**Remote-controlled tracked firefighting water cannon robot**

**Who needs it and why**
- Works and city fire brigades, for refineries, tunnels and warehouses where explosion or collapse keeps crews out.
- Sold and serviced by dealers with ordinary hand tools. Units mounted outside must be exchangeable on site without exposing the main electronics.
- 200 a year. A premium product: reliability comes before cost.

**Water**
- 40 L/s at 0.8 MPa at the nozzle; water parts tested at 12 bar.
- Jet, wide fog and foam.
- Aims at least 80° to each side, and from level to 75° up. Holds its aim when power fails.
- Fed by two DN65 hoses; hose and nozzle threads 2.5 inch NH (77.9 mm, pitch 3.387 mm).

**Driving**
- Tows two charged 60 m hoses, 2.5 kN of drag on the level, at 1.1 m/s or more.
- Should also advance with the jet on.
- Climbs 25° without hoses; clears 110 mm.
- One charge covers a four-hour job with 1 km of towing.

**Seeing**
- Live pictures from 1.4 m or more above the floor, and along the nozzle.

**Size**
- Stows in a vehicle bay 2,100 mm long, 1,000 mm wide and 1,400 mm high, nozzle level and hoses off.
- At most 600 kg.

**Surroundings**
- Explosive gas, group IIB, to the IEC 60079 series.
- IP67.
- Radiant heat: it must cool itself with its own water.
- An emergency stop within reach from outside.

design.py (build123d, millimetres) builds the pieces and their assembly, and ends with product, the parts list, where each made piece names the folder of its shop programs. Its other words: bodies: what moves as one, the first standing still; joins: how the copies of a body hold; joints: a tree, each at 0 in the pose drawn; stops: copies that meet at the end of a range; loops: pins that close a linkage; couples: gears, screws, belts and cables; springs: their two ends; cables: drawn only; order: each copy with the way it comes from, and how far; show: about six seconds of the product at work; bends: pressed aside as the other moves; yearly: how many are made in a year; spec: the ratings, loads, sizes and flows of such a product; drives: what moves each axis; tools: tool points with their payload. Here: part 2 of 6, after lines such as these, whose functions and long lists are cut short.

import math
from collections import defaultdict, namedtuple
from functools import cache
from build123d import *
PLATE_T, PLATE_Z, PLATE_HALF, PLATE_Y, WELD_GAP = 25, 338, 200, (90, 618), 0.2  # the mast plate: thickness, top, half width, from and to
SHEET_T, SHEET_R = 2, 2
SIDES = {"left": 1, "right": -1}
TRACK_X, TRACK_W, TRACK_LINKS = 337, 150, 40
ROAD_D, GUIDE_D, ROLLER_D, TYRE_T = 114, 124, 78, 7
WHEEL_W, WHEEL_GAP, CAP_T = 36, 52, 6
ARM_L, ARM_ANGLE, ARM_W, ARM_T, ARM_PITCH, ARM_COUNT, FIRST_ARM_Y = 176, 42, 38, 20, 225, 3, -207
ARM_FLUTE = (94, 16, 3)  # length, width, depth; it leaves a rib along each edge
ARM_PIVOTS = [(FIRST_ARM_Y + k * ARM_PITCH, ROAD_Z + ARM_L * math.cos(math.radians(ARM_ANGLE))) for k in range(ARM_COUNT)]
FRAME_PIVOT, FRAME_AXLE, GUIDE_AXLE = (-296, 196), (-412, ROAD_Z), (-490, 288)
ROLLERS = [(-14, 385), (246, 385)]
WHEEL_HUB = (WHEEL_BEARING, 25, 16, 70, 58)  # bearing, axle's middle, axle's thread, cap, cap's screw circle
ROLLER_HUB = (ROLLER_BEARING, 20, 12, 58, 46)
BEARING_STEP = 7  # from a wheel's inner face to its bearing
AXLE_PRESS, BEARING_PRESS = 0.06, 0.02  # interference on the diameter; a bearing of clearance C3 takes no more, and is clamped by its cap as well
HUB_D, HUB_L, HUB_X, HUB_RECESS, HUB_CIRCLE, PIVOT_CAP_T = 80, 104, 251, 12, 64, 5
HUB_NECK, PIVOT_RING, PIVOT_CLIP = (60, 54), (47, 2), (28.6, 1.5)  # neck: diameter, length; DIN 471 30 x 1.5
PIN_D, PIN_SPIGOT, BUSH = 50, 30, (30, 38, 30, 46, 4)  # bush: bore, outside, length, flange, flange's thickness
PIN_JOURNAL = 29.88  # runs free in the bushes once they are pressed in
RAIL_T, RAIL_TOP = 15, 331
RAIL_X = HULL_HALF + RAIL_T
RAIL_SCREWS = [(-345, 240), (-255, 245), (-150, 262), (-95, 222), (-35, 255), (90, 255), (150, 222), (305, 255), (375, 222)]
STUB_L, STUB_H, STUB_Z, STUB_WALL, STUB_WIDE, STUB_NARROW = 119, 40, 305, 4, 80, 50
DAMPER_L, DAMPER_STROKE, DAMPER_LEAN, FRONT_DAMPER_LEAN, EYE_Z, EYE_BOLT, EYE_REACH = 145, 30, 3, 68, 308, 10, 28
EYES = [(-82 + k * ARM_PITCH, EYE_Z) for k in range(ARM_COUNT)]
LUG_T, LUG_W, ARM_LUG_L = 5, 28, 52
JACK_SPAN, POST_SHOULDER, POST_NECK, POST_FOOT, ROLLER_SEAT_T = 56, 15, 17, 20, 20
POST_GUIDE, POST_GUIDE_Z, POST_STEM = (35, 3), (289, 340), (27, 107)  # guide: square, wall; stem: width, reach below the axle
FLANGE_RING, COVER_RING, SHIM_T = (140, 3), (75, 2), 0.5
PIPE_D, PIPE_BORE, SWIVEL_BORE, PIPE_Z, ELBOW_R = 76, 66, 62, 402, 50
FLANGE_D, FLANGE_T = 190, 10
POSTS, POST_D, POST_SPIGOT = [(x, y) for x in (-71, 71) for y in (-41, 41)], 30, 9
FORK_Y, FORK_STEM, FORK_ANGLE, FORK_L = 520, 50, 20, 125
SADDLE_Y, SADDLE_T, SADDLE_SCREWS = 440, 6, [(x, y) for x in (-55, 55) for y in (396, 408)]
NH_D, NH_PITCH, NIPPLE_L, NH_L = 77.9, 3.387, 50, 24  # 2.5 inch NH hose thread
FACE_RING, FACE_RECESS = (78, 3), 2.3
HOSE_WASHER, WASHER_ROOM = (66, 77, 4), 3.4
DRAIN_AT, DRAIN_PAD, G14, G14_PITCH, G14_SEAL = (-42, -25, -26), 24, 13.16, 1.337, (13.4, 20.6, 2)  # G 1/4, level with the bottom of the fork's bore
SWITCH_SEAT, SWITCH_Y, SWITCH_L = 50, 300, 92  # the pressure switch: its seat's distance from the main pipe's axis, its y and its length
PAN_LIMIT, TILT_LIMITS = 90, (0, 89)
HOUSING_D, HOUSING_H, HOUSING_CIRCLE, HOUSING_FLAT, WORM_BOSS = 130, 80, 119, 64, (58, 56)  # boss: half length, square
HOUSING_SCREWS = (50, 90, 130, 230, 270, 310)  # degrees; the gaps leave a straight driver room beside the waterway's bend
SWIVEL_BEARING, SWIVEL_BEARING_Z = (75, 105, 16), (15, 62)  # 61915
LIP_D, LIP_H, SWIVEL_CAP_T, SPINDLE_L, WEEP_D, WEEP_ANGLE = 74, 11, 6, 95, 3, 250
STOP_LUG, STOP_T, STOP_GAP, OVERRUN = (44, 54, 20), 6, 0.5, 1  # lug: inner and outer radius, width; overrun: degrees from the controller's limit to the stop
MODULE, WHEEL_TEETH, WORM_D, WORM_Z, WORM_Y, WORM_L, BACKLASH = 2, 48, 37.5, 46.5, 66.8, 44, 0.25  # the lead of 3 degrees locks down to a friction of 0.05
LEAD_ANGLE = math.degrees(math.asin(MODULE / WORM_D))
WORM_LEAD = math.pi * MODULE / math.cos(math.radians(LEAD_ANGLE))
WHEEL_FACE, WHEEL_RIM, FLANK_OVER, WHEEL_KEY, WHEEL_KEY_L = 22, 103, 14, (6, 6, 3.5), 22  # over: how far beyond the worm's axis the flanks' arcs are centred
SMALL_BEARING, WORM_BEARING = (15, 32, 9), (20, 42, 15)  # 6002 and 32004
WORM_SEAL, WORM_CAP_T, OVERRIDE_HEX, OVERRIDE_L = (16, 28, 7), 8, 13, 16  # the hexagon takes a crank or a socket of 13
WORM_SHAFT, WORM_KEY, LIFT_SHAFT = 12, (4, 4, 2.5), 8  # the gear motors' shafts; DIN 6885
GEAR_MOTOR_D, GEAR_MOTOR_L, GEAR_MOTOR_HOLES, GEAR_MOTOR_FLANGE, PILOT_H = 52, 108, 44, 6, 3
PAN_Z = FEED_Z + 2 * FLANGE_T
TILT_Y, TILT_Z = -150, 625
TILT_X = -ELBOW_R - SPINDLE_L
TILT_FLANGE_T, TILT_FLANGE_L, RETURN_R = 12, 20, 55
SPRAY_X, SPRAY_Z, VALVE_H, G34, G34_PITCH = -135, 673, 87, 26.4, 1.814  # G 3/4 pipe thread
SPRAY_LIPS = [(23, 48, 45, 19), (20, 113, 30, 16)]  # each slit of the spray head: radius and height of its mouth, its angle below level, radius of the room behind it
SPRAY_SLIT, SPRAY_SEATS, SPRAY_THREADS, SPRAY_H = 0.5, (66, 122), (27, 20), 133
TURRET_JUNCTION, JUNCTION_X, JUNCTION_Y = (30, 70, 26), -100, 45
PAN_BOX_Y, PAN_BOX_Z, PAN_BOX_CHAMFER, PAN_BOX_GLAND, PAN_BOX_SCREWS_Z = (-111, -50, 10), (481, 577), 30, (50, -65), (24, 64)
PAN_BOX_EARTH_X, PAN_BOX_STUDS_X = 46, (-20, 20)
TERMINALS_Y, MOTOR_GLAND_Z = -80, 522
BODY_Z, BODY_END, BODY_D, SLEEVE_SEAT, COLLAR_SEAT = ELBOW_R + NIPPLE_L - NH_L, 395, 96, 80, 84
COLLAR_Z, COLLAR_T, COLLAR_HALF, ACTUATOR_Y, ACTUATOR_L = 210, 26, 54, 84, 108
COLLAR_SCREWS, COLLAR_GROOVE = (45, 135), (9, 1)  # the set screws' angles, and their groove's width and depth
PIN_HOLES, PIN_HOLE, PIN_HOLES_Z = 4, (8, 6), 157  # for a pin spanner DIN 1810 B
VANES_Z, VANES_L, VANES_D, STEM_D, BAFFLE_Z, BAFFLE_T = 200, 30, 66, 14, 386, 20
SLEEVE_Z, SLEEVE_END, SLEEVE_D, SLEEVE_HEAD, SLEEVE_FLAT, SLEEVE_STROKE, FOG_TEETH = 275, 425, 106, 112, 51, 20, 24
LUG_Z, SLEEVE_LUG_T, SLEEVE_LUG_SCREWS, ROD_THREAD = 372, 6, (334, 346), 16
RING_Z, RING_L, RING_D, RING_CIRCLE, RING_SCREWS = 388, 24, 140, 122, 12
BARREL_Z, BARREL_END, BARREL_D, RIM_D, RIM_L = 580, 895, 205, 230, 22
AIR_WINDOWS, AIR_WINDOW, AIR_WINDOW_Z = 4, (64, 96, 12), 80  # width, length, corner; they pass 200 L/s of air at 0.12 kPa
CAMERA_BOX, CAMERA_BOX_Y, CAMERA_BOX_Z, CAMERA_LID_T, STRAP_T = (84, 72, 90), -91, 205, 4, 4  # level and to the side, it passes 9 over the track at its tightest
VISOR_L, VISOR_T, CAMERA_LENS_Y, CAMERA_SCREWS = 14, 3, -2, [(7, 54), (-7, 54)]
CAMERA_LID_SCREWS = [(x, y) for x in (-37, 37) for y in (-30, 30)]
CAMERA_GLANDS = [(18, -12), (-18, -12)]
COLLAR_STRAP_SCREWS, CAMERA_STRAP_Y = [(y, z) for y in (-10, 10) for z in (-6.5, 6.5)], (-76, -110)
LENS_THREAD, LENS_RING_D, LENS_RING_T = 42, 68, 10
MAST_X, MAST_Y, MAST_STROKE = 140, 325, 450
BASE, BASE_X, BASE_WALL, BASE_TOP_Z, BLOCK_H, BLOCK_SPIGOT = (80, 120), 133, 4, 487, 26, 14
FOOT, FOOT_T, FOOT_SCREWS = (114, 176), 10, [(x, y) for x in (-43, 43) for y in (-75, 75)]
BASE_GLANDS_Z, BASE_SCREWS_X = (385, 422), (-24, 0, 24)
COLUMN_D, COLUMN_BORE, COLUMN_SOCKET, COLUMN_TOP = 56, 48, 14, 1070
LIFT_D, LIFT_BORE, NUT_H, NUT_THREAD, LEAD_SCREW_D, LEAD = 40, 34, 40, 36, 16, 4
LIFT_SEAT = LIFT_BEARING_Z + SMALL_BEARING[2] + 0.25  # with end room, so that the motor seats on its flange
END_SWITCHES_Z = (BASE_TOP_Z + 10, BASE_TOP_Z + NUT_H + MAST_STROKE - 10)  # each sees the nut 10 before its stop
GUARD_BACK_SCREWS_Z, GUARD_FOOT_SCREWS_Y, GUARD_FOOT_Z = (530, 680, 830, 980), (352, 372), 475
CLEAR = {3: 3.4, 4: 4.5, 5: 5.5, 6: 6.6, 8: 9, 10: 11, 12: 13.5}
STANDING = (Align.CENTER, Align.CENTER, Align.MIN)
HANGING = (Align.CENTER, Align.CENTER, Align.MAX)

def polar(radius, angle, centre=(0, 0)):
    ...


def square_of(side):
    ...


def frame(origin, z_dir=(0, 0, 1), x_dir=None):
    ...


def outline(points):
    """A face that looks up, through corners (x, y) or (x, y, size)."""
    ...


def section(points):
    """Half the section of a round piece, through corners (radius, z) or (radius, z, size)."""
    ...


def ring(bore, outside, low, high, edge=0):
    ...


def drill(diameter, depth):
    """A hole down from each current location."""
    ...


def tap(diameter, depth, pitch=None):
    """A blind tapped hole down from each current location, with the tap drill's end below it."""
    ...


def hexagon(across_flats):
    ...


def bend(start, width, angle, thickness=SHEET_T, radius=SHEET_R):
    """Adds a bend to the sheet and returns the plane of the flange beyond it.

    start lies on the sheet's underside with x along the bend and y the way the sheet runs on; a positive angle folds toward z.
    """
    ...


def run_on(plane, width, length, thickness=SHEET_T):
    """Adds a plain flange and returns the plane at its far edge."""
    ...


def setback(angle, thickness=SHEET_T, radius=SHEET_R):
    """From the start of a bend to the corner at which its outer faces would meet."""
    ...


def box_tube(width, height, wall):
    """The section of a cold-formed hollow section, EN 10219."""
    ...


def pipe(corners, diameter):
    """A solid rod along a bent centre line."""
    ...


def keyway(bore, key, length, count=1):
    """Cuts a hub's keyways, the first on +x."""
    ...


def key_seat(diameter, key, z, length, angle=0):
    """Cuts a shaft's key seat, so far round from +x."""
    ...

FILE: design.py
def wheel(diameter, hub):
    """One half of a twin wheel; z = 0 is its inner face."""
    (_, outside, _), middle, _, _, screws = hub
    seat = outside - BEARING_PRESS
    with BuildPart() as part:
        revolve(section([(middle / 2 + 0.5, 0), (diameter / 2, 0, -1), (diameter / 2, WHEEL_W, -2.5), (seat / 2, WHEEL_W, -0.5), (seat / 2, BEARING_STEP),
                         (seat / 2 - 3, BEARING_STEP), (seat / 2 - 3, BEARING_STEP - 2), (middle / 2 + 0.5, BEARING_STEP - 2)]))
        with Locations((0, 0, WHEEL_W)), PolarLocations(screws / 2, 4, start_angle=45):
            tap(4, 10)
    return part.part


def make_road_wheel():
    return wheel(ROAD_D - 2 * TYRE_T, WHEEL_HUB)


def make_guide_wheel():
    return wheel(GUIDE_D - 2 * TYRE_T, WHEEL_HUB)


def make_roller():
    return wheel(ROLLER_D, ROLLER_HUB)


def tyre(diameter):
    bore = diameter / 2 - TYRE_T + 0.03
    with BuildPart() as part:
        revolve(section([(bore, 1), (diameter / 2, 1, 2), (diameter / 2, WHEEL_W - 2.5, 2), (bore, WHEEL_W - 2.5)]))
    return part.part


def make_road_tyre():
    return tyre(ROAD_D)


def make_guide_tyre():
    return tyre(GUIDE_D)


def cap(hub):
    """Holds the bearing's outer ring in the wheel; z = 0 lies on the wheel."""
    (_, seat, width), _, _, diameter, screws = hub
    low = BEARING_STEP + width - WHEEL_W
    with BuildPart() as part:
        revolve(section([(0, CAP_T), (0, 3), (seat / 2 - 3, 3), (seat / 2 - 3, low), (seat / 2 - 0.07, low, -0.5), (seat / 2 - 0.07, 0), (diameter / 2, 0), (diameter / 2, CAP_T, -1.5)]))
        with Locations((0, 0, CAP_T)), PolarLocations(screws / 2, 4, start_angle=45):
            drill(CLEAR[4], CAP_T)
    return part.part


def make_wheel_cap():
    return cap(WHEEL_HUB)


def make_roller_cap():
    return cap(ROLLER_HUB)


def axle(hub):
    """Pressed into its arm at the middle, with a bearing seat and a thread at each end."""
    (bore, _, width), middle, thread, _, _ = hub
    shoulder = WHEEL_GAP / 2 + BEARING_STEP
    seat_end, end = shoulder + width - 2.5, shoulder + width + thread / 2 + 1.5
    half = [((middle + AXLE_PRESS) / 2, shoulder, -0.5), (bore / 2 - 0.005, shoulder), (bore / 2 - 0.005, seat_end, -0.5), (thread / 2 - 1.2, seat_end), (thread / 2 - 1.2, seat_end + 3),
            (thread / 2, seat_end + 3), (thread / 2, end, -1), (0, end)]
    with BuildPart() as part:
        revolve(section([(p[0], -p[1], *p[2:]) for p in reversed(half)] + half))
    return part.part


def make_wheel_axle():
    return axle(WHEEL_HUB)


def make_roller_axle():
    return axle(ROLLER_HUB)


def arm_flute():
    (length, width, _), start = ARM_FLUTE, HUB_D / 2 + 6
    return outline([(x, y * width / 2, width / 2) for x, y in ((start, -1), (start + length, -1), (start + length, 1), (start, 1))])


def make_swing_arm():
    """Its pivot is the origin, and its axle lies on x."""
    with BuildPart() as arm:
        with BuildSketch():
            Rectangle(ARM_L, ARM_W, align=(Align.MIN, Align.CENTER))
            with Locations((ARM_L, 0)):
                Circle(25)
                Circle(WHEEL_HUB[1] / 2, mode=Mode.SUBTRACT)
            Circle(HUB_D / 2, mode=Mode.SUBTRACT)
        extrude(amount=ARM_T)
        for z, way in ((0, 1), (ARM_T, -1)):
            extrude(Pos(0, 0, z) * arm_flute(), way * ARM_FLUTE[2], mode=Mode.SUBTRACT)
    return arm.part


def make_front_frame():
    """Carries the guide wheel and the first road wheel; its pivot is the origin."""
    guide, road = [(y - FRAME_PIVOT[0], z - FRAME_PIVOT[1]) for y, z in (GUIDE_AXLE, FRAME_AXLE)]
    with BuildPart() as plate:
        with BuildSketch():
            add(outline([(0, 28), (-105, 30, 40), polar(24, 45, guide), polar(24, 205, guide), polar(24, 200, road), polar(24, -10, road), (-88, -30, 25), (0, -28)]))
            with Locations(guide, road):
                Circle(25)
                Circle(WHEEL_HUB[1] / 2, mode=Mode.SUBTRACT)
            with Locations((-94, -2)):
                SlotOverall(60, 20, mode=Mode.SUBTRACT)
            Circle(HUB_D / 2, mode=Mode.SUBTRACT)
        extrude(amount=ARM_T)
    return plate.part


def make_pivot_hub():
    """A bush lies at the bottom of the recess in each end."""
    bore, recess, (neck, step) = BUSH[1] / 2, PIN_D / 2, HUB_NECK
    with BuildPart() as hub:
        revolve(section([(bore, HUB_RECESS, -0.5), (recess, HUB_RECESS), (recess, 0, -1), (neck / 2, 0, -1), (neck / 2, step), (HUB_D / 2, step, -1), (HUB_D / 2, HUB_L, -0.5), (recess, HUB_L, -0.5),
                         (recess, HUB_L - HUB_RECESS), (bore, HUB_L - HUB_RECESS, -0.5)]))
        with Locations((0, 0, HUB_L)), PolarLocations(HUB_CIRCLE / 2, 4, start_angle=45):
            tap(4, 10)
    return hub.part


def make_pivot_cap():
    with BuildPart() as part:
        revolve(section([(0, -2), (PIN_D / 2 - 0.05, -2, -0.5), (PIN_D / 2 - 0.05, 0), (HUB_D / 2, 0), (HUB_D / 2, PIVOT_CAP_T, -1.5), (0, PIVOT_CAP_T)]))
        with Locations((0, 0, PIVOT_CAP_T)), PolarLocations(HUB_CIRCLE / 2, 4, start_angle=45):
            drill(CLEAR[4], PIVOT_CAP_T)
    return part.part


PIVOT_RING_Z, PIVOT_CLIP_Z = HUB_X - RAIL_X + 4, HUB_X - RAIL_X + HUB_L - HUB_RECESS + BUSH[4] + 0.2


def make_pivot_pin():
    """Welded into the rail, on whose face z = 0 lies. The O-ring in its collar keeps grit from the bushes."""
    shoulder, collar, journal = HUB_X - RAIL_X + HUB_RECESS - BUSH[4] - 0.1, PIN_D / 2 - 0.15, PIN_JOURNAL / 2
    root, groove, clip = PIN_D / 2 - 0.8 * PIVOT_RING[1], PIVOT_CLIP[0] / 2, PIVOT_CLIP_Z
    with BuildPart() as pin:
        revolve(section([(0, -12), (PIN_SPIGOT / 2 - 0.15, -12, -1), (PIN_SPIGOT / 2 - 0.15, 0), (collar, 0), (collar, PIVOT_RING_Z - 1.4), (root, PIVOT_RING_Z - 1.4), (root, PIVOT_RING_Z + 1.4),
                         (collar, PIVOT_RING_Z + 1.4), (collar, shoulder, -0.5), (journal, shoulder), (journal, clip), (groove, clip), (groove, clip + 1.6), (journal, clip + 1.6), (journal, clip + 5, -1), (0, clip + 5)]))
    return pin.part


def stub_places():
    """The y of the stubs that stand out from a rail: (front seat, damper seats, roller seats)."""
    return EYES[0][0] - EYE_REACH - STUB_WIDE / 2, [y - EYE_REACH - STUB_NARROW / 2 for y, _ in EYES[1:]], [y for y, _ in ROLLERS]


def make_side_rail():
    """Carries one side's pivots, damper seats and rollers; drawn in the robot's y and z."""
    front, seats, rollers = stub_places()
    low, high, land = 194, 268, 9
    uprights = [(front - STUB_WIDE / 2 - land, front + STUB_WIDE / 2 + land), (rollers[0] - STUB_WIDE / 2 - land, seats[0] + STUB_NARROW / 2 + land),
                (rollers[1] - STUB_WIDE / 2 - land, seats[1] + STUB_NARROW / 2 + land)]
    top = [corner for a, b in uprights for corner in ((a, high, 8), (a, RAIL_TOP, 4), (b, RAIL_TOP, 4), (b, high, 8))]
    with BuildPart() as rail:
        with BuildSketch():
            add(outline([(-368, high, 10), *top, (398, high, 10), (398, low, 10), (-235, low, 20), (-270, 160, 20), (-330, 160, 20), (-368, 205, 20)]))
            with Locations(FRAME_PIVOT, *ARM_PIVOTS):
                Circle(PIN_SPIGOT / 2, mode=Mode.SUBTRACT)
            with Locations(*RAIL_SCREWS):
                Circle(CLEAR[10] / 2, mode=Mode.SUBTRACT)
        extrude(amount=RAIL_T)
    return rail.part


def stub(width):
    with BuildPart() as tube:
        extrude(box_tube(width, STUB_H, STUB_WALL), STUB_L)
    return tube.part


def make_damper_seat():
    return stub(STUB_NARROW)


def make_front_seat():
    return stub(STUB_WIDE)


def make_roller_seat():
    """Takes the two jack rods and the post's guide; y runs out from the rail."""
    half, (square, wall) = STUB_WIDE / 2, POST_GUIDE
    with BuildPart() as seat:
        extrude(outline([(-half, 0), (half, 0), (half, STUB_L, 4), (-half, STUB_L, 4)]), ROLLER_SEAT_T)
        with Locations(*[(side * JACK_SPAN / 2, TRACK_X - RAIL_X, ROLLER_SEAT_T) for side in (1, -1)]):
            drill(10, ROLLER_SEAT_T)
        with BuildSketch(), Locations((0, TRACK_X - RAIL_X)):
            RectangleRounded(square + 2 * WELD_GAP, square + 2 * WELD_GAP, 2 * wall + WELD_GAP)
        extrude(amount=ROLLER_SEAT_T, mode=Mode.SUBTRACT)
    return seat.part


def make_post_guide():
    square, wall = POST_GUIDE
    with BuildPart() as tube:
        extrude(box_tube(square, square, wall), POST_GUIDE_Z[1] - POST_GUIDE_Z[0])
    return tube.part


def lug(length):
    """One cheek of a damper's clevis; the bolt is the origin."""
    with BuildPart() as part:
        extrude(outline([(length, -LUG_W / 2), (length, LUG_W / 2), (-LUG_W / 2, LUG_W / 2, LUG_W / 2), (-LUG_W / 2, -LUG_W / 2, LUG_W / 2)]), LUG_T)
        with Locations((0, 0, LUG_T)):
            drill(EYE_BOLT + 0.2, LUG_T)
    return part.part


def make_seat_lug():
    return lug(EYE_REACH)


def make_arm_lug():
    return lug(ARM_LUG_L)


def make_roller_post():
    """Clamped between nuts on two jack rods, and set 25 up or 8 down to tension the track; the roller's axle is the origin."""
    reach = JACK_SPAN / 2 + 12
    half = [(POST_STEM[0] / 2, -POST_STEM[1], -2), (POST_STEM[0] / 2, -POST_SHOULDER - POST_FOOT, 1.5), (reach, -POST_SHOULDER - POST_FOOT, 2), (reach, -POST_SHOULDER, 2), (POST_NECK, -POST_SHOULDER, 1.5), (POST_NECK, POST_NECK, POST_NECK)]
    with BuildPart() as post:
        extrude(outline(half + [(-x, y, size) for x, y, size in reversed(half)]), ARM_T)
        with Locations((0, 0, ARM_T)):
            drill(ROLLER_HUB[1], ARM_T)
        with Locations(*[frame((side * JACK_SPAN / 2, -POST_SHOULDER, ARM_T / 2), (0, 1, 0)) for side in (1, -1)]):
            drill(CLEAR[10], POST_FOOT)
    return post.part


# ================================================================ waterway

def elbow_line(over=0):
    return [((0, 0, -over), 0), ((0, 0, ELBOW_R), ELBOW_R), ((ELBOW_R + over, 0, ELBOW_R), 0)]


def make_elbow():
    with BuildPart() as elbow:
        add(pipe(elbow_line(), PIPE_D))
        add(pipe(elbow_line(5), PIPE_BORE), mode=Mode.SUBTRACT)
    return elbow.part


RISER_Z = PAN_Z + SPINDLE_L


def waterway_line(over=0):
    """From the pan spindle up, to the right, forward and back to the tilt flange."""
    high, end = TILT_Z - RISER_Z, TILT_X - TILT_FLANGE_L
    return [((0, 0, -over), 0), ((0, 0, high), high), ((end - RETURN_R, 0, high), RETURN_R), ((end - RETURN_R, TILT_Y, high), RETURN_R), ((end + over, TILT_Y, high), 0)]


def junction_feet():
    """The two bosses behind the waterway that carry the turret's junction box, looking outward."""
    return [frame((JUNCTION_X + ear, JUNCTION_Y, TILT_Z - RISER_Z), (0, 1, 0)) for ear in ears(TURRET_JUNCTION)]


def waterway_skin():
    with BuildPart() as skin:
        add(pipe(waterway_line(), PIPE_D))
        with Locations((SPRAY_X, 0, SPRAY_Z - RISER_Z)):
            Cylinder(21, SPRAY_Z - TILT_Z, align=HANGING)
        with Locations(*junction_feet()):
            Cylinder(6, 12, align=HANGING)
    return skin.part


def make_waterway():
    with BuildPart() as casting:
        add(waterway_skin())
        add(pipe(waterway_line(5), PIPE_BORE), mode=Mode.SUBTRACT)
        with Locations((SPRAY_X, 0, SPRAY_Z - RISER_Z)):
            drill(G34, SPRAY_Z - TILT_Z)
        with Locations(*junction_feet()):
            tap(4, 6.5)
    return casting.part


def fork_body(diameter, over=0):
    """The stem ends at the origin, and the branches run on toward +y."""
    with BuildPart() as body:
        for side in SIDES.values():
            end = (*polar(FORK_L + over, 90 - side * FORK_ANGLE), 0)
            with BuildPart() as half:
                add(pipe([((0, -FORK_STEM - over, 0), 0), ((0, 0, 0), 120), (end, 0)], diameter))
                split(bisect_by=Plane.YZ, keep=Keep.TOP if side > 0 else Keep.BOTTOM)
    return body.part


DRAIN_PLACE = frame(DRAIN_AT, (-1, 0, 0))


def fork_skin():
    x, y, z = DRAIN_AT
    half = DRAIN_PAD / 2
    with BuildPart() as skin:
        add(fork_body(PIPE_D))
        extrude(Plane.YZ.offset(x) * outline([(y - half, z - half, half), (y + half, z - half, half), (y + half, 0), (y - half, 0)]), -x - 6)
    return skin.part


def make_inlet_fork():
    """Its drain lies at the lowest point of the whole waterway."""
    with BuildPart() as fork:
        add(fork_skin())
        add(fork_body(PIPE_BORE, 5), mode=Mode.SUBTRACT)
        with Locations(DRAIN_PLACE):
            drill(G14, 12)
            drill(round(G14 - G14_PITCH + 0.04, 1), -DRAIN_AT[0] - 4)
    return fork.part


def make_main_pipe():
    with BuildPart() as tube:
        revolve(ring(PIPE_BORE, PIPE_D, 0, FORK_Y - FORK_STEM - ELBOW_R))
        with Locations(frame((-PIPE_D / 2, 0, SWITCH_Y - ELBOW_R), (-1, 0, 0))):  # the pressure switch's port
            drill(8, 10)
    return tube.part


SWITCH_PLACE = frame((-SWITCH_SEAT, SWITCH_Y, PIPE_Z), (-1, 0, 0), (0, 0, 1))


def make_switch_boss():
    """Sits on the main pipe; z = 0 is its face, and y runs along the pipe."""
    with BuildPart() as boss:
        revolve(ring(G14, DRAIN_PAD, PIPE_D / 2 - SWITCH_SEAT - 3, 0))
        with Locations((0, 0, -SWITCH_SEAT)):
            Cylinder(PIPE_D / 2, 60, rotation=(90, 0, 0), mode=Mode.SUBTRACT)
    return boss.part


def make_pipe_saddle():
    """Takes the pull of the hoses; y = 0 is the rear face of its upright."""
    width, back = 140, setback(90, SADDLE_T, 9)
    with BuildPart() as saddle:
        foot = run_on(Plane((0, -54, 0)), width, 54 - back, SADDLE_T)
        upright = bend(foot, width, 90, SADDLE_T, 9)
        run_on(upright, width, PIPE_Z - PLATE_Z - back - 4, SADDLE_T)
        with Locations(frame((0, 0, PIPE_Z - PLATE_Z), (0, 1, 0))):
            drill(PIPE_D, SADDLE_T)
        with Locations(*[(x, y - SADDLE_Y, SADDLE_T) for x, y in SADDLE_SCREWS]):
            drill(CLEAR[6], SADDLE_T)
    return saddle.part


def make_hose_nipple():
    """Weld nipple with a 2.5 inch NH thread."""
    start = NIPPLE_L - NH_L
    with BuildPart() as nipple:
        revolve(section([(SWIVEL_BORE / 2, 0, -2), (PIPE_D / 2, 0), (PIPE_D / 2, start - 8), (44, start - 8, -1), (44, start, -0.5), (NH_D / 2 - 2.4, start), (NH_D / 2 - 2.4, start + 6),
                         (NH_D / 2, start + 6), (NH_D / 2, NIPPLE_L, -2), (SWIVEL_BORE / 2, NIPPLE_L)]))
    return nipple.part


def make_feed_flange():
    recess = FACE_RING[0] / 2 + FACE_RING[1]
    with BuildPart() as flange:
        revolve(section([(PIPE_BORE / 2, 0), (FLANGE_D / 2, 0, -0.5), (FLANGE_D / 2, FLANGE_T, -0.5), (recess, FLANGE_T), (recess, FLANGE_T - FACE_RECESS), (PIPE_BORE / 2, FLANGE_T - FACE_RECESS)]))
        with Locations(*[(x, y, FLANGE_T) for x, y in POSTS]):
            drill(CLEAR[10], FLANGE_T)
    return flange.part


def housing_screws():
    return [polar(HOUSING_CIRCLE / 2, angle) for angle in HOUSING_SCREWS]


def make_monitor_flange():
    with BuildPart() as flange:
        revolve(section([(SWIVEL_BORE / 2, 0, -1), (FLANGE_D / 2, 0, -0.5), (FLANGE_D / 2, FLANGE_T, -1.5), (SWIVEL_BORE / 2, FLANGE_T)]))
        with Locations(*[(x, y, FLANGE_T) for x, y in POSTS]):
            drill(CLEAR[10], FLANGE_T)
        with Locations(*[frame((x, y, 0), (0, 0, -1)) for x, y in housing_screws()]):
            drill(CLEAR[6], FLANGE_T)
            drill(11, 6.5)
        with Locations(*[(ear, TERMINALS_Y, FLANGE_T) for ear in ears(TERMINAL_BLOCK)]):
            drill(4, FLANGE_T)
    return flange.part


def make_tilt_flange():
    """z = 0 is the face for the tilt housing."""
    with BuildPart() as flange:
        revolve(section([(SWIVEL_BORE / 2, 0), (SWIVEL_BORE / 2, -TILT_FLANGE_L, -2), (PIPE_D / 2, -TILT_FLANGE_L), (PIPE_D / 2, -TILT_FLANGE_T, 2), (HOUSING_D / 2 + 1, -TILT_FLANGE_T, -1), (HOUSING_D / 2 + 1, 0, -0.5)]))
        with Locations(*housing_screws()):
            drill(CLEAR[6], TILT_FLANGE_T)
    return flange.part


# ================================================================ swivels

def housing_room():
    """The swivel housing's bore, from the face seal's recess to the cap's seat."""
    recess, seat, low = FACE_RING[0] / 2 + FACE_RING[1], SWIVEL_BEARING[1] / 2, SWIVEL_BEARING_Z[0]
    return [(recess, 0), (recess, FACE_RECESS), (LIP_D / 2, FACE_RECESS), (LIP_D / 2, LIP_H, -1), (seat - 3.5, LIP_H), (seat - 3.5, low), (seat, low), (seat, HOUSING_H - 0.8), (seat + 0.8, HOUSING_H)]


def housing_outline():
    half, square = WORM_BOSS
    with BuildSketch() as plan:
        Circle(HOUSING_D / 2)
        Rectangle(2 * HOUSING_FLAT, 2 * HOUSING_D, mode=Mode.INTERSECT)
        add(outline([(-half, 0), (half, 0), (half, WORM_Y + square / 2, 2), (-half, WORM_Y + square / 2, 2)]))
        fillet([corner for corner in plan.vertices() if abs(abs(corner.X) - half) < 0.01 and corner.Y < WORM_Y], 12)
    return plan.sketch.face()


def worm_ends():
    """The two faces of the worm's boss, looking outward: the motor's and the end cap's."""
    return [frame((way * WORM_BOSS[0], WORM_Y, WORM_Z), (way, 0, 0), (0, -1, 0)) for way in (-1, 1)]


NIPPLE_PLACE = frame((0, WORM_Y + WORM_BOSS[1] / 2, WORM_Z), (0, 1, 0))


def make_swivel_housing():
    """What gets past the water seal leaves by the weep hole, short of the bearings."""
    with BuildPart() as housing:
        extrude(housing_outline(), HOUSING_H)
        revolve(section([(0, 0), *housing_room(), (0, HOUSING_H)]), mode=Mode.SUBTRACT)
        with Locations(worm_ends()[0]):
            drill(WORM_BEARING[1], 2 * WORM_BOSS[0])
        with Locations(*[end * Pos(*hole) for end in worm_ends() for hole in square_of(GEAR_MOTOR_HOLES)]):
            tap(4, 9)
        with Locations((0, 0, HOUSING_H)), PolarLocations(HOUSING_CIRCLE / 2, 6, start_angle=30):
            tap(5, 9.5)
        with Locations(*[frame((x, y, 0), (0, 0, -1)) for x, y in housing_screws()]):
            tap(6, 14)
        with Locations(*[frame((side * HOUSING_FLAT, 0, z), (side, 0, 0)) for side in (1, -1) for z in PAN_BOX_SCREWS_Z]):
            tap(4, 7.2)
        with Locations(NIPPLE_PLACE):
            drill(8, WORM_BOSS[1] / 2)
        with Locations(frame((*polar(HOUSING_D / 2, WEEP_ANGLE), (LIP_H + SWIVEL_BEARING_Z[0]) / 2), (*polar(1, WEEP_ANGLE), 0))):
            drill(WEEP_D, (HOUSING_D - SWIVEL_BEARING[1]) / 2 + 6)
    return housing.part


SWIVEL_RING, SWIVEL_RING_Z, SWIVEL_CLIP = (69, 3), 7, (72, 2.5)  # DIN 471 75 x 2.5
RELIEF = (2.5, 0.3)  # DIN 509: width and depth of a grinding relief
SPINDLE_COLLAR, CAP_RING, CAP_RING_Z, STOP_Z = 84, (81, 2), HOUSING_H + 2, HOUSING_H + SWIVEL_CAP_T + STOP_GAP


def spindle_fits():
    """The (diameter, from, to) of the lands and seal grooves that are ground after welding."""
    low, collar, spigot = SWIVEL_BEARING_Z[0], SWIVEL_BEARING_Z[1] + SWIVEL_BEARING[2], LIP_D - 0.16
    return [(spigot, 1, low - SWIVEL_CLIP[1] - 0.1), (LIP_D - 1.6 * SWIVEL_RING[1], SWIVEL_RING_Z - 2, SWIVEL_RING_Z + 2), (SWIVEL_BEARING[0] + 0.01, low, collar - RELIEF[0]),
            (SPINDLE_COLLAR, collar, STOP_Z), (CAP_RING[0], CAP_RING_Z - 1.4, CAP_RING_Z + 1.4)]


def make_spindle(stock=0):
    """The turning tube of a swivel, welded to the pipe beyond it and to its stop ring. stock: what stays on its fits until it has been welded."""
    (spigot, end, clip), (groove, *seal), (seat, low, relief), (land, collar, _), (root, *cap_seal) = [(diameter / 2 + stock, *span) for diameter, *span in spindle_fits()]
    with BuildPart() as spindle:
        revolve(section([(SWIVEL_BORE / 2, end, -1), (spigot, end, -1 - stock), (spigot, seal[0]), (groove, seal[0]), (groove, seal[1]), (spigot, seal[1]),
                         (spigot, clip), (SWIVEL_CLIP[0] / 2, clip), (SWIVEL_CLIP[0] / 2, low), (seat, low, -0.7 - stock), *recess(seat, SWIVEL_BEARING[0] / 2 - RELIEF[1], relief, collar)[:3],
                         (land, collar, -0.5 - stock), (land, cap_seal[0]),
                         (root, cap_seal[0]), (root, cap_seal[1]), (land, cap_seal[1]), (land, STOP_Z), (PIPE_D / 2, STOP_Z), (PIPE_D / 2, SPINDLE_L), (SWIVEL_BORE / 2, SPINDLE_L, -2)]))
        for angle in (0, 180):
            key_seat(SWIVEL_BEARING[0], WHEEL_KEY, WORM_Z, WHEEL_KEY_L, angle)
    return spindle.part

def make_swivel_cap():
    """Takes the water's thrust from the upper bearing, and has the lug that ends the swivel's travel; z = 0 lies on the housing."""
    seat, low, bore = SWIVEL_BEARING[1] / 2, SWIVEL_BEARING_Z[1] + SWIVEL_BEARING[2] - HOUSING_H, SPINDLE_COLLAR / 2 + 0.1
    (inner, outer, width), top = STOP_LUG, SWIVEL_CAP_T + STOP_GAP + STOP_T
    with BuildPart() as part:
        revolve(section([(bore, low + 2), (seat - 3.5, low + 2), (seat - 3.5, low), (seat - 0.04, low, -0.5), (seat - 0.04, 0), (HOUSING_FLAT + 1, 0), (HOUSING_FLAT + 1, SWIVEL_CAP_T, -1), (bore, SWIVEL_CAP_T, -0.8)]))
        with BuildSketch(Plane.XY.offset(SWIVEL_CAP_T)):
            Circle(outer)
            Circle(inner, mode=Mode.SUBTRACT)
            Rectangle(2 * outer, width, align=(Align.MIN, Align.CENTER), mode=Mode.INTERSECT)
        extrude(amount=top - SWIVEL_CAP_T)
        with Locations((0, 0, SWIVEL_CAP_T)), PolarLocations(HOUSING_CIRCLE / 2, 6, start_angle=30):
            drill(CLEAR[5], SWIVEL_CAP_T)
    return part.part


def stop_ring(travel):
    """Welded on a spindle; the cap's lug runs in its gap, whose middle lies on x."""
    (inner, outer, width), swing = STOP_LUG, travel / 2 + OVERRUN
    flank = [polar(reach, swing, polar(width / 2, swing + 90)) for reach in (inner - 6, 2 * outer)]
    with BuildPart() as part:
        with BuildSketch():
            Circle(outer)
            add(outline([*flank, (2 * outer, 0), *[(x, -y) for x, y in reversed(flank)], (inner - 6, 0)]), mode=Mode.SUBTRACT)
            Circle(inner - 1)
            Circle(PIPE_D / 2 + 0.2, mode=Mode.SUBTRACT)
        extrude(amount=STOP_T)
    return part.part


def make_pan_stop():
    return stop_ring(2 * PAN_LIMIT)


def make_tilt_stop():
    return stop_ring(TILT_LIMITS[1] - TILT_LIMITS[0])


WHEEL_R, WHEEL_L = WHEEL_TEETH * WORM_LEAD / math.pi / 2, SWIVEL_BEARING_Z[1] - SWIVEL_BEARING_Z[0] - SWIVEL_BEARING[2]
WORM_ROOT, WORM_TIP = WORM_D / 2 - 1.25 * MODULE, WORM_D / 2 + MODULE
WORM_END, OVERRIDE_Z = WORM_BOSS[0] - PILOT_H, WORM_BOSS[0] + WORM_CAP_T + 4
WORM_SOCKET, WORM_KEYWAY = 23, 16  # depths of the bore and the keyway for the motor's shaft


def wheel_gap():
    """One gap between the worm wheel's teeth, on +x."""
    pressure = math.atan(math.tan(math.radians(20)) / math.cos(math.radians(LEAD_ANGLE)))
    radii = (WHEEL_R - 1.25 * MODULE, WHEEL_R + 0.1 * MODULE, WHEEL_R + 1.6 * MODULE)

    def half(radius):
        angle = math.acos(min(1, WHEEL_R * math.cos(pressure) / radius))
        return math.degrees((WORM_LEAD / 2 + BACKLASH) / 2 / WHEEL_R - math.tan(pressure) + pressure + math.tan(angle) - angle)
    up, down = [polar(r, -half(r)) for r in radii], [polar(r, half(r)) for r in reversed(radii)]
    gap = Face(Wire([Edge.make_three_point_arc(*up), Edge.make_line(up[-1], down[0]), Edge.make_three_point_arc(*down), Edge.make_line(down[-1], up[0])]))
    arc = Axis((WORM_Y + FLANK_OVER, 0, 0), (0, 1, 0))
    return Rot(-LEAD_ANGLE, 0, 0) * Solid.revolve(gap.rotate(arc, -30), 60, arc)


def make_worm_wheel():
    """Throated, so that it bears on the worm along lines. ISO 14521: 180 MPa at the 40 N m that the tilt needs, 295 at its rating and 355 at its peak, of 660 that the bronze bears."""
    bore, low, high, gap = SWIVEL_BEARING[0] / 2 + 0.04, (WHEEL_L - WHEEL_FACE) / 2, (WHEEL_L + WHEEL_FACE) / 2, wheel_gap()
    with BuildPart() as part:
        revolve(section([(bore, 0, -0.5), (42, 0), (42, low), (WHEEL_RIM / 2, low), (WHEEL_RIM / 2, high), (42, high), (42, WHEEL_L), (bore, WHEEL_L)]))
        with Locations((0, 0, WHEEL_L / 2)):
            Torus(WORM_Y, WORM_D / 2 - MODULE, mode=Mode.SUBTRACT)
            with PolarLocations(0, WHEEL_TEETH, start_angle=180 / WHEEL_TEETH):
                add(gap, mode=Mode.SUBTRACT)
        keyway(SWIVEL_BEARING[0], WHEEL_KEY, WHEEL_L, 2)
    return part.part


def worm_blank(stock=0):
    """The motor's end is -z, the hand override's +z. stock: what the journals and the seal's land keep until the thread is hardened."""
    shoulder, journal, neck, land, top = WORM_END - WORM_BEARING[2], WORM_BEARING[0] / 2 + 0.005 + stock, 13, WORM_SEAL[0] / 2 + stock, OVERRIDE_Z + OVERRIDE_L
    bore, floor = WORM_SHAFT / 2, WORM_SOCKET - WORM_END
    with BuildPart() as blank:
        revolve(section([(bore, -WORM_END), (journal, -WORM_END, -0.5 - stock), (journal, -shoulder), (neck, -shoulder), (neck, -WORM_L / 2, 1), (WORM_TIP, -WORM_L / 2), (WORM_TIP, WORM_L / 2), (neck, WORM_L / 2, 1),
                         (neck, shoulder), (journal, shoulder), (journal, WORM_END, -0.5 - stock), (land, WORM_END), (land, top, -1 - stock), (0, top), (0, floor + bore * math.tan(math.radians(20))), (bore, floor)]))
    return blank.part


def make_worm():
    flank = math.tan(math.radians(20))
    width = [WORM_LEAD / 4 + (r - WORM_D / 2) * flank for r in (WORM_ROOT, WORM_TIP + 0.4)]
    groove = section([(WORM_ROOT, -width[0]), (WORM_TIP + 0.4, -width[1]), (WORM_TIP + 0.4, width[1]), (WORM_ROOT, width[0])])
    turn = Solid.sweep(groove, Wire([Edge.make_helix(WORM_LEAD, WORM_LEAD, WORM_D / 2)]), is_frenet=True)
    with BuildPart() as worm:
        add(worm_blank().rotate(Axis.Z, 90))
        with Locations((0, 0, -WORM_END)):
            keyway(WORM_SHAFT, WORM_KEY, WORM_KEYWAY)
        with BuildSketch(Plane.XY.offset(OVERRIDE_Z)):
            Circle(WORM_SEAL[0])
            add(hexagon(OVERRIDE_HEX), mode=Mode.SUBTRACT)
        extrude(amount=OVERRIDE_L, mode=Mode.SUBTRACT)
        for k in range(-5, 5):
            add(Pos(0, 0, k * WORM_LEAD) * turn, mode=Mode.SUBTRACT, clean=False)
    return worm.part


def make_worm_cap():
    """Holds the worm's lip seal, and bears on its bearing through the shim that sets the play."""
    with BuildPart() as part:
        with BuildSketch():
            RectangleRounded(WORM_BOSS[1], WORM_BOSS[1], 4)
        extrude(amount=WORM_CAP_T)
        Cylinder(WORM_BEARING[1] / 2 - 0.05, PILOT_H - SHIM_T, align=HANGING)
        with Locations((0, 0, WORM_CAP_T)):
            drill(WORM_SEAL[0] + 1, WORM_CAP_T)
            with Locations(*square_of(GEAR_MOTOR_HOLES)):
                drill(CLEAR[4], WORM_CAP_T)
        with Locations((0, 0, WORM_CAP_T - 2)):
            drill(WORM_SEAL[1], WORM_CAP_T + PILOT_H)
    return part.part


PAN_BOX_STUDS = [frame((-PAN_BOX_EARTH_X, PAN_BOX_Z[1] - PAN_BOX_Z[0] - PAN_BOX_CHAMFER / 2, PAN_BOX_CHAMFER / 2), (0, 1, -1)),  # for the earth and the cables' screens
                 *[frame((x, PAN_BOX_Z[1] - PAN_BOX_Z[0], PAN_BOX_GLAND[1] - PAN_BOX_Y[0]), (0, 1, 0)) for x in PAN_BOX_STUDS_X]]


def make_pan_box():
    """Covers the monitor's terminals. z = 0 is the outside of its front, y runs up from its lower edge."""
    height, depth, reach = PAN_BOX_Z[1] - PAN_BOX_Z[0], PAN_BOX_Y[1] - PAN_BOX_Y[0], PAN_BOX_Y[2] - PAN_BOX_Y[0]
    half, front_h = HOUSING_FLAT - SHEET_R, height - PAN_BOX_CHAMFER - setback(45)
    with BuildPart() as box:
        edge = run_on(Plane.XY, 2 * half, front_h)
        edge = run_on(bend(edge, 2 * half - 4, 45), 2 * HOUSING_FLAT, PAN_BOX_CHAMFER * math.sqrt(2) - 2 * setback(45))
        run_on(bend(edge, 2 * HOUSING_FLAT, 45), 2 * HOUSING_FLAT, depth - PAN_BOX_CHAMFER - setback(45))
        under = SHEET_T + 0.4
        corners = [(0, setback(90)), (front_h + 1.4, setback(90)), (height - under, PAN_BOX_CHAMFER + 1), (height - under, depth), (height - 26, depth + 24), (height - 26, reach, 4), (0, reach, 4)]
        for side in SIDES.values():
            middle = (front_h - 3) / 2
            wall = bend(Plane((side * half, middle, 0), x_dir=(0, -side, 0), z_dir=(0, 0, 1)), front_h - 3, 90)
            extrude(wall * outline([(side * (middle - y), z - setback(90), *r) for y, z, *r in corners]), SHEET_T)
            with Locations(*[frame((side * (HOUSING_FLAT + SHEET_T), PAN_Z + z - PAN_BOX_Z[0], -PAN_BOX_Y[0]), (side, 0, 0)) for z in PAN_BOX_SCREWS_Z]):
                drill(CLEAR[4], SHEET_T)
        with Locations(frame((-PAN_BOX_GLAND[0], height, PAN_BOX_GLAND[1] - PAN_BOX_Y[0]), (0, 1, 0)),
                       frame((HOUSING_FLAT + SHEET_T, MOTOR_GLAND_Z - PAN_BOX_Z[0], TERMINALS_Y - PAN_BOX_Y[0]), (1, 0, 0))):
            drill(16.4, SHEET_T)
        with Locations(*PAN_BOX_STUDS):
            drill(CLEAR[4], SHEET_T)
    return box.part


def spray_cone(layer, radius, upper=False):
    """The (radius, z) of a point on a slit's lower or upper face."""
    mouth, z, angle, _ = SPRAY_LIPS[layer]
    return radius, z + (mouth - radius) * math.tan(math.radians(angle)) + upper * SPRAY_SLIT / math.cos(math.radians(angle))


def make_spray_head():
    """Stands on a G 3/4 thread. Sleeve and cap screw down on its shoulders, and leave two conical slits: a steep curtain that wets deck and tracks, and a wide one round it."""
    (low, high), (large, small), bore = SPRAY_SEATS, [thread / 2 for thread in SPRAY_THREADS], 6.5
    shanks = (large + 2, large - 1)
    with BuildPart() as head:
        revolve(section([(bore, -14), (G34 / 2, -14, -1), (G34 / 2, -3), (11.8, -3), (11.8, 0), (SPRAY_LIPS[0][0], 0, -1), SPRAY_LIPS[0][:2], spray_cone(0, shanks[0]), (shanks[0], low), (large - 1.2, low),
                         (large - 1.2, low + 3), (large, low + 3), (large, low + 15), (shanks[1], low + 16), (shanks[1], high), (small - 1.2, high), (small - 1.2, high + 3), (small, high + 3), (small, SPRAY_H, -1),
                         (0, SPRAY_H), (0, high - 1.5 + bore * math.tan(math.radians(20))), (bore, high - 1.5)]))
        for seat, radius in zip(SPRAY_SEATS, shanks):
            with Locations(*[frame((*polar(radius, angle), seat - 4), (*polar(1, angle), 0)) for angle in range(30, 360, 60)]):
                drill(4, radius - 5)
    return head.part


def make_spray_sleeve():
    (_, _, _, room), (neck, _, _, inner), seat, outside, thread = *SPRAY_LIPS, SPRAY_SEATS[0], 24, SPRAY_THREADS[0] / 2
    lip, top = spray_cone(0, outside - 1, True), spray_cone(1, inner)
    with BuildPart() as sleeve:
        revolve(section([lip, (outside, lip[1]), (outside, 96, -2), (neck, 96), SPRAY_LIPS[1][:2], top, (thread + 0.5, top[1]), (thread + 0.5, seat + 18), (thread, seat + 18), (thread, seat), (room, seat), spray_cone(0, room, True)]))
    return sleeve.part


def make_spray_cap():
    room, seat, outside, thread = SPRAY_LIPS[1][3], SPRAY_SEATS[1], 31, SPRAY_THREADS[1] / 2
    lip = spray_cone(1, outside - 3, True)
    with BuildPart() as part:
        revolve(section([lip, (outside, lip[1], -1), (outside, SPRAY_H - 5, -2), (18, SPRAY_H), (thread, SPRAY_H), (thread, seat), (room, seat), spray_cone(1, room, True)]))
    return part.part


# ================================================================ nozzle and foam tube; z is the distance from the tilt axis

SLEEVE_RING, SLEEVE_RING_Z = (75, 3), 372
BAND, BANDS_Z, BAND_PLAY, SLEEVE_GAP = (10, 1.5), (279, 378), 0.2, 0.7  # the sleeve's two guide bands: width, thickness; the gaps are on the diameter, before anodising
BAND_D = SLEEVE_SEAT - BAND_PLAY


def recess(radius, root, low, high):
    """The corners of a groove in a land."""
    return [(radius, low), (root, low), (root, high), (radius, high)]


def pin_holes():
    return [frame((*polar(BODY_D / 2, angle), PIN_HOLES_Z), (*polar(1, angle), 0)) for angle in range(45, 360, 360 // PIN_HOLES)]


def make_nozzle_body():
    """Round throughout, so it may stop at any angle on its thread; the collar is turned level on it afterwards."""
    mouth, land, seat, middle = ELBOW_R + NIPPLE_L, (SLEEVE_SEAT - SLEEVE_GAP) / 2, COLLAR_SEAT / 2 - 0.03, COLLAR_Z + COLLAR_T / 2
    rear_band, front_band = [recess(land, BAND_D / 2 - BAND[1], z - 0.1, z + BAND[0] + 0.1) for z in BANDS_Z]
    outside = [(BODY_D / 2, BODY_Z, -1), (BODY_D / 2, 118, -3), (42, 118), (42, 148), (BODY_D / 2, 148, -2), (BODY_D / 2, 166, -2), (42, 166), (42, COLLAR_Z - 16), (BODY_D / 2, COLLAR_Z - 16, -2),
               (BODY_D / 2, COLLAR_Z, -0.5), (seat, COLLAR_Z), *recess(seat, COLLAR_SEAT / 2 - COLLAR_GROOVE[1], middle - COLLAR_GROOVE[0] / 2, middle + COLLAR_GROOVE[0] / 2),
               (seat, COLLAR_Z + COLLAR_T + 2, -1), (land, COLLAR_Z + COLLAR_T + 2), *rear_band, *recess(land, SLEEVE_SEAT / 2 - 0.8 * SLEEVE_RING[1], SLEEVE_RING_Z - 2, SLEEVE_RING_Z + 2),
               *front_band, (land, BODY_END, -1)]
    inside = [(36, BODY_END), (SWIVEL_BORE / 2, BODY_END - 8), (SWIVEL_BORE / 2, VANES_Z + VANES_L), (VANES_D / 2, VANES_Z + VANES_L), (VANES_D / 2, mouth + WASHER_ROOM, -0.5),
              (NH_D / 2 + 0.5, mouth + WASHER_ROOM), (NH_D / 2 + 0.5, mouth - 2.6), (NH_D / 2, mouth - 2.6), (NH_D / 2, BODY_Z)]
    radius, depth = PIN_HOLE[0] / 2, PIN_HOLE[1]
    pin_hole = section([(0, 0), (radius, 0), (radius, -depth), (0, -depth - radius * math.tan(math.radians(31)))])
    with BuildPart() as body:
        revolve(section(outside + inside))
        with Locations(*pin_holes()):
            add(Solid.revolve(pin_hole, 360, Axis.Z), mode=Mode.SUBTRACT)
    return body.part


def make_stream_vanes():
    """Take the swirl out of the water, and hold the baffle's stem."""
    with BuildPart() as vanes:
        revolve(section([(CLEAR[10] / 2, 0), (VANES_D / 2 + 0.045, 0), (VANES_D / 2 + 0.045, VANES_L, -0.5), (CLEAR[10] / 2, VANES_L)]))
        with BuildSketch() as windows:
            Circle(SWIVEL_BORE / 2 - 0.5)
            Circle(10, mode=Mode.SUBTRACT)
            with PolarLocations(0, 3):
                Rectangle(40, 3, align=(Align.MIN, Align.CENTER), mode=Mode.SUBTRACT)
            fillet(windows.vertices(), 4.5)
        extrude(amount=VANES_L, mode=Mode.SUBTRACT)
    return vanes.part


def make_baffle_stem():
    low, high = VANES_Z - 14, BAFFLE_Z + BAFFLE_T + 14
    with BuildPart() as stem:
        revolve(section([(0, low), (5, low, -0.8), (5, VANES_Z + 2), (3.9, VANES_Z + 2), (3.9, VANES_Z + 5), (5.47, VANES_Z + 5, -0.8), (5.47, VANES_Z + VANES_L), (STEM_D / 2, VANES_Z + VANES_L),
                         (STEM_D / 2, BAFFLE_Z), (5.47, BAFFLE_Z), (5.47, BAFFLE_Z + BAFFLE_T - 5, -0.5), (3.9, BAFFLE_Z + BAFFLE_T - 5), (3.9, BAFFLE_Z + BAFFLE_T - 2), (5, BAFFLE_Z + BAFFLE_T - 2), (5, high, -0.8), (0, high)]))
    return stem.part


def make_baffle():
    """Spreads the water into the ring-shaped jet: its gap of 1,170 mm2 passes 40 L/s at 0.8 MPa."""
    with BuildPart() as baffle:
        revolve(section([(CLEAR[10] / 2, 0), (9, 0), (34, 14), (34, BAFFLE_T - 2, -0.5), (14, BAFFLE_T), (CLEAR[10] / 2, BAFFLE_T)]))
    return baffle.part


def make_nozzle_sleeve():
    """Forward it gathers the jet; drawn back it lets the teeth break it into fog. Its hard-anodised bore runs on two guide bands."""
    groove = RING_Z + RING_L / 2
    with BuildPart() as sleeve:
        revolve(section([(SLEEVE_SEAT / 2, SLEEVE_Z, -1.5), (SLEEVE_D / 2, SLEEVE_Z, -3), (SLEEVE_D / 2, RING_Z - 2), (SLEEVE_HEAD / 2, RING_Z - 2, -0.5), (SLEEVE_HEAD / 2, groove - 3.5), (SLEEVE_HEAD / 2 - 2, groove - 3.5),
                         (SLEEVE_HEAD / 2 - 2, groove + 3.5), (SLEEVE_HEAD / 2, groove + 3.5), (SLEEVE_HEAD / 2, SLEEVE_END, -0.5), (46, SLEEVE_END), (46, SLEEVE_END - 7), (SLEEVE_SEAT / 2, SLEEVE_END - 12)]))
        with Locations((0, 0, SLEEVE_END)), PolarLocations(SLEEVE_HEAD / 2 - 5, FOG_TEETH):
            Box(16, 6, 6, align=HANGING, mode=Mode.SUBTRACT)
        with Locations((0, SLEEVE_FLAT, LUG_Z - 21)):
            Box(40, 10, 54, align=(Align.CENTER, Align.MIN, Align.CENTER), mode=Mode.SUBTRACT)
        with Locations(*[frame((0, SLEEVE_FLAT, z), (0, 1, 0)) for z in SLEEVE_LUG_SCREWS]):
            tap(4, 7.2)
    return sleeve.part


def make_sleeve_lug():
    """z = 0 lies on the sleeve's flat, and y = 0 is the front of its upright."""
    t, radius, length = SLEEVE_LUG_T, 9, 51
    back = setback(90, t, radius)
    with BuildPart() as part:
        foot = run_on(Plane((0, -length, 0)), 24, length - back, t)
        run_on(bend(foot, 24, 90, t, radius), 24, ACTUATOR_Y - SLEEVE_FLAT + 12 - back, t)
        with Locations(*[(0, z - LUG_Z - t, t) for z in SLEEVE_LUG_SCREWS]):
            drill(CLEAR[4], t)
        with Locations(frame((0, 0, ACTUATOR_Y - SLEEVE_FLAT), (0, 1, 0))):
            drill(CLEAR[8], t)
    return part.part


ACTUATOR_SCREWS = [(-12, 0), (12, 0)]


def collar_screw_places(radius):
    return [frame((*polar(radius, angle), COLLAR_T / 2), (*polar(1, angle), 0)) for angle in COLLAR_SCREWS]


def make_nozzle_collar():
    """Carries the sleeve's actuator and the camera's straps. It turns all round on the body, with the sleeve, until the two set screws in its open shoulders lock it."""
    shoulder = (COLLAR_HALF + 30) / math.sqrt(2)
    with BuildPart() as collar:
        extrude(outline([(-COLLAR_HALF, -COLLAR_HALF, 30), (COLLAR_HALF, -COLLAR_HALF, 30), (COLLAR_HALF, 30, 12), (22, 62, 12), (22, ACTUATOR_Y + 22, 22), (-22, ACTUATOR_Y + 22, 22), (-22, 62, 12), (-COLLAR_HALF, 30, 12)]), COLLAR_T)
        with Locations((0, 0, COLLAR_T)):
            drill(COLLAR_SEAT, COLLAR_T)
            with Locations(*[(x, ACTUATOR_Y + y) for x, y in ACTUATOR_SCREWS]):
                drill(CLEAR[5], COLLAR_T)
        with Locations(*[frame((side * COLLAR_HALF, y, COLLAR_T / 2 + z), (side, 0, 0)) for side in (1, -1) for y, z in COLLAR_STRAP_SCREWS]):
            tap(5, 9.2)
        with Locations(*collar_screw_places(shoulder)):
            drill(8, 20)
    return collar.part


def make_camera_strap():
    """z = 0 lies on the collar, and y runs down from the nozzle's axis."""
    step, angle, radius, width = COLLAR_HALF - CAMERA_BOX[0] / 2, 25, 6, COLLAR_T
    slant = (step - (2 * radius + STRAP_T) * (1 - math.cos(math.radians(angle)))) / math.sin(math.radians(angle))
    with BuildPart() as strap:
        edge = run_on(Plane((0, -20, 0)), width, 54, STRAP_T)
        edge = run_on(bend(edge, width, -angle, STRAP_T, radius), width, slant, STRAP_T)
        edge = bend(edge, width, angle, STRAP_T, radius)
        run_on(edge, width, 12 - CAMERA_STRAP_Y[1] - edge.origin.Y, STRAP_T)
        with Locations(*[(z, -y, STRAP_T) for y, z in COLLAR_STRAP_SCREWS], *[(0, -y, STRAP_T - step) for y in CAMERA_STRAP_Y]):
            drill(CLEAR[5], STRAP_T)
    return strap.part


def camera_sides(places):
    """(y, z) places on both sides of the camera's box, looking outward."""
    return [frame((side * CAMERA_BOX[0] / 2, y, z), (side, 0, 0)) for side in (1, -1) for y, z in places]


def make_camera_box():
    """Open at z = 0; the lens looks along z, under a visor."""
    width, height, length = CAMERA_BOX
    with BuildPart() as box:
        with BuildSketch():
            RectangleRounded(width, height, 4)
        extrude(amount=length + VISOR_L)
        with Locations((0, -VISOR_T, length)):
            Box(width, height, VISOR_L, align=STANDING, mode=Mode.SUBTRACT)
        with BuildSketch():
            RectangleRounded(width - 16, height - 10, 14)
        extrude(amount=length - 4, mode=Mode.SUBTRACT)
        with Locations((0, CAMERA_LENS_Y, length)):
            drill(LENS_THREAD + 0.5, 4)
        with Locations(*[frame((x, y, 0), (0, 0, -1)) for x, y in CAMERA_LID_SCREWS]):
            tap(4, 10)
        with Locations(*camera_sides([(y - CAMERA_BOX_Y, COLLAR_Z + COLLAR_T / 2 - CAMERA_BOX_Z) for y in CAMERA_STRAP_Y])):
            drill(5, 10)
        with Locations(*camera_sides(CAMERA_SCREWS)):
            drill(4, 10)
    return box.part


def make_camera_lid():
    with BuildPart() as lid:
        with BuildSketch():
            RectangleRounded(*CAMERA_BOX[:2], 4)
            with Locations(*CAMERA_LID_SCREWS):
                Circle(CLEAR[4] / 2, mode=Mode.SUBTRACT)
            with Locations(*CAMERA_GLANDS):
                Circle(16 / 2, mode=Mode.SUBTRACT)
        extrude(amount=CAMERA_LID_T)
    return lid.part


def make_lens_ring():
    with BuildPart() as part:
        revolve(section([(LENS_THREAD / 2, 0), (LENS_RING_D / 2, 0), (LENS_RING_D / 2, LENS_RING_T, -2.5), (LENS_THREAD / 2, LENS_RING_T, -1.5)]))
    return part.part


def make_clamp_ring():
    """Holds the foam tube on the sleeve by three screws in its groove."""
    with BuildPart() as part:
        revolve(section([(SLEEVE_HEAD / 2 + 0.1, 0, -1), (RING_D / 2, 0, -2), (RING_D / 2, RING_L, -0.5), (SLEEVE_HEAD / 2 + 0.1, RING_L)]))
        with Locations((0, 0, RING_L)), PolarLocations(RING_CIRCLE / 2, RING_SCREWS, start_angle=15):
            tap(4, 10)
        with Locations(*[frame((*polar(RING_D / 2, angle), RING_L / 2), (*polar(1, angle), 0)) for angle in (30, 150, 270)]):
            drill(6, 16)
    return part.part


def cone_inside():
    """The foam cone's inner face, from its flange to its rim."""
    length, wide = BARREL_Z - RING_Z - RING_L, BARREL_D / 2 - 2 * SHEET_T - 0.2
    return [(SLEEVE_HEAD / 2 + 0.5, SHEET_T), (RING_D / 2 - 2.5, SHEET_T, 2), (wide, length - 2, 20), (wide, length + 20)]


def air_window(k):
    """One of the cone's windows, outside its wall."""
    width, length, corner = AIR_WINDOW
    return Rot(0, 0, 360 * k / AIR_WINDOWS) * (Plane.YZ.offset(BARREL_D / 2) * outline([(x * width / 2, AIR_WINDOW_Z + y * length / 2, corner) for x, y in ((1, 1), (-1, 1), (-1, -1), (1, -1))]))


def make_foam_cone():
    (hole, _), (small, _, _), (wide, knee, _), (_, end) = cone_inside()
    slope = math.atan2(wide - small, knee - SHEET_T)
    heel = small + SHEET_T * math.tan(math.pi / 4 - slope / 2)
    with BuildPart() as cone:
        revolve(section([*cone_inside(), (wide + SHEET_T, end), (wide + SHEET_T, knee - SHEET_T * math.tan(slope / 2), 20 + SHEET_T), (heel, 0, 2 + SHEET_T), (hole, 0)]))
        with Locations((0, 0, SHEET_T)), PolarLocations(RING_CIRCLE / 2, RING_SCREWS, start_angle=15):
            drill(CLEAR[4], SHEET_T)
        for k in range(AIR_WINDOWS):
            extrude(air_window(k), -BARREL_D / 4, mode=Mode.SUBTRACT)
    return cone.part


def make_barrel():
    with BuildPart() as barrel:
        revolve(ring(BARREL_D - 2 * SHEET_T, BARREL_D, 0, BARREL_END - BARREL_Z - 2))
    return barrel.part


def make_barrel_rim():
    """A rubber bumper that is bonded over each end of the barrel."""
    with BuildPart() as rim:
        revolve(section([(BARREL_D / 2 + 0.05, 0), (RIM_D / 2, 0, 6), (RIM_D / 2, RIM_L, 6), (BARREL_D / 2 + 0.05, RIM_L)]))
    return rim.part


# ================================================================ mast

BLOCK_Z = BASE_TOP_Z - BLOCK_H
BASE_Z = PLATE_Z + FOOT_T
COLUMN_Z = BASE_TOP_Z - COLUMN_SOCKET
MAST_MOTOR_Z = BLOCK_Z - BLOCK_SPIGOT


def make_mast_foot():
    with BuildPart() as foot:
        with BuildSketch():
            RectangleRounded(*FOOT, 8)
            with Locations(*FOOT_SCREWS):
                Circle(CLEAR[6] / 2, mode=Mode.SUBTRACT)
            with Locations((MAST_X - BASE_X, 0)):
                Circle(GEAR_MOTOR_D / 2 + 2, mode=Mode.SUBTRACT)
        extrude(amount=FOOT_T)
    return foot.part


def base_screws():
    return [frame((x, way * BASE[1] / 2, -BLOCK_SPIGOT / 2), (0, way, 0)) for way in (-1, 1) for x in BASE_SCREWS_X]


def make_mast_housing():
    """Houses the lift's motor; z = 0 is its top."""
    with BuildPart() as housing:
        extrude(box_tube(*BASE, BASE_WALL), BASE_Z - BLOCK_Z)
        with Locations(*base_screws()):
            drill(CLEAR[5], BASE_WALL)
        with Locations(*[frame((-8, -BASE[1] / 2, z - BLOCK_Z), (0, -1, 0)) for z in BASE_GLANDS_Z]):
            drill(16, BASE_WALL)
    return housing.part


def make_mast_block():
    """Closes the housing, and carries column, motor and the lead screw's bearing; z = 0 lies on the housing."""
    column = MAST_X - BASE_X
    with BuildPart() as block:
        with BuildSketch():
            RectangleRounded(*BASE, 5)
        extrude(amount=BLOCK_H)
        with BuildSketch():
            RectangleRounded(BASE[0] - 2 * BASE_WALL - 0.4, BASE[1] - 2 * BASE_WALL - 0.4, 5)
        extrude(amount=-BLOCK_SPIGOT)
        with Locations((column, 0, BLOCK_H)):
            drill(COLUMN_D + 0.2, COLUMN_SOCKET)
            drill(27, BLOCK_H + BLOCK_SPIGOT)
        with Locations(frame((column, 0, -BLOCK_SPIGOT), (0, 0, -1))):
            drill(SMALL_BEARING[1], LIFT_SEAT)
            with Locations(*square_of(GEAR_MOTOR_HOLES)):
                tap(4, 9)
        with Locations(*[screw * Pos(0, 0, -BASE_WALL - 0.2) for screw in base_screws()]):
            tap(5, 9.2)
        with Locations(*[frame((BASE[0] / 2, y - MAST_Y, GUARD_FOOT_Z - BLOCK_Z), (1, 0, 0)) for y in GUARD_FOOT_SCREWS_Y]):
            tap(6, 12)
    return block.part


def make_column():
    with BuildPart() as column:
        revolve(ring(COLUMN_BORE, COLUMN_D, 0, COLUMN_TOP - COLUMN_Z))
        with Locations(*[frame((0, COLUMN_D / 2, z - COLUMN_Z), (0, 1, 0)) for z in END_SWITCHES_Z]):
            drill(8, 8)
    return column.part


LIFT_Z = BASE_TOP_Z + NUT_H
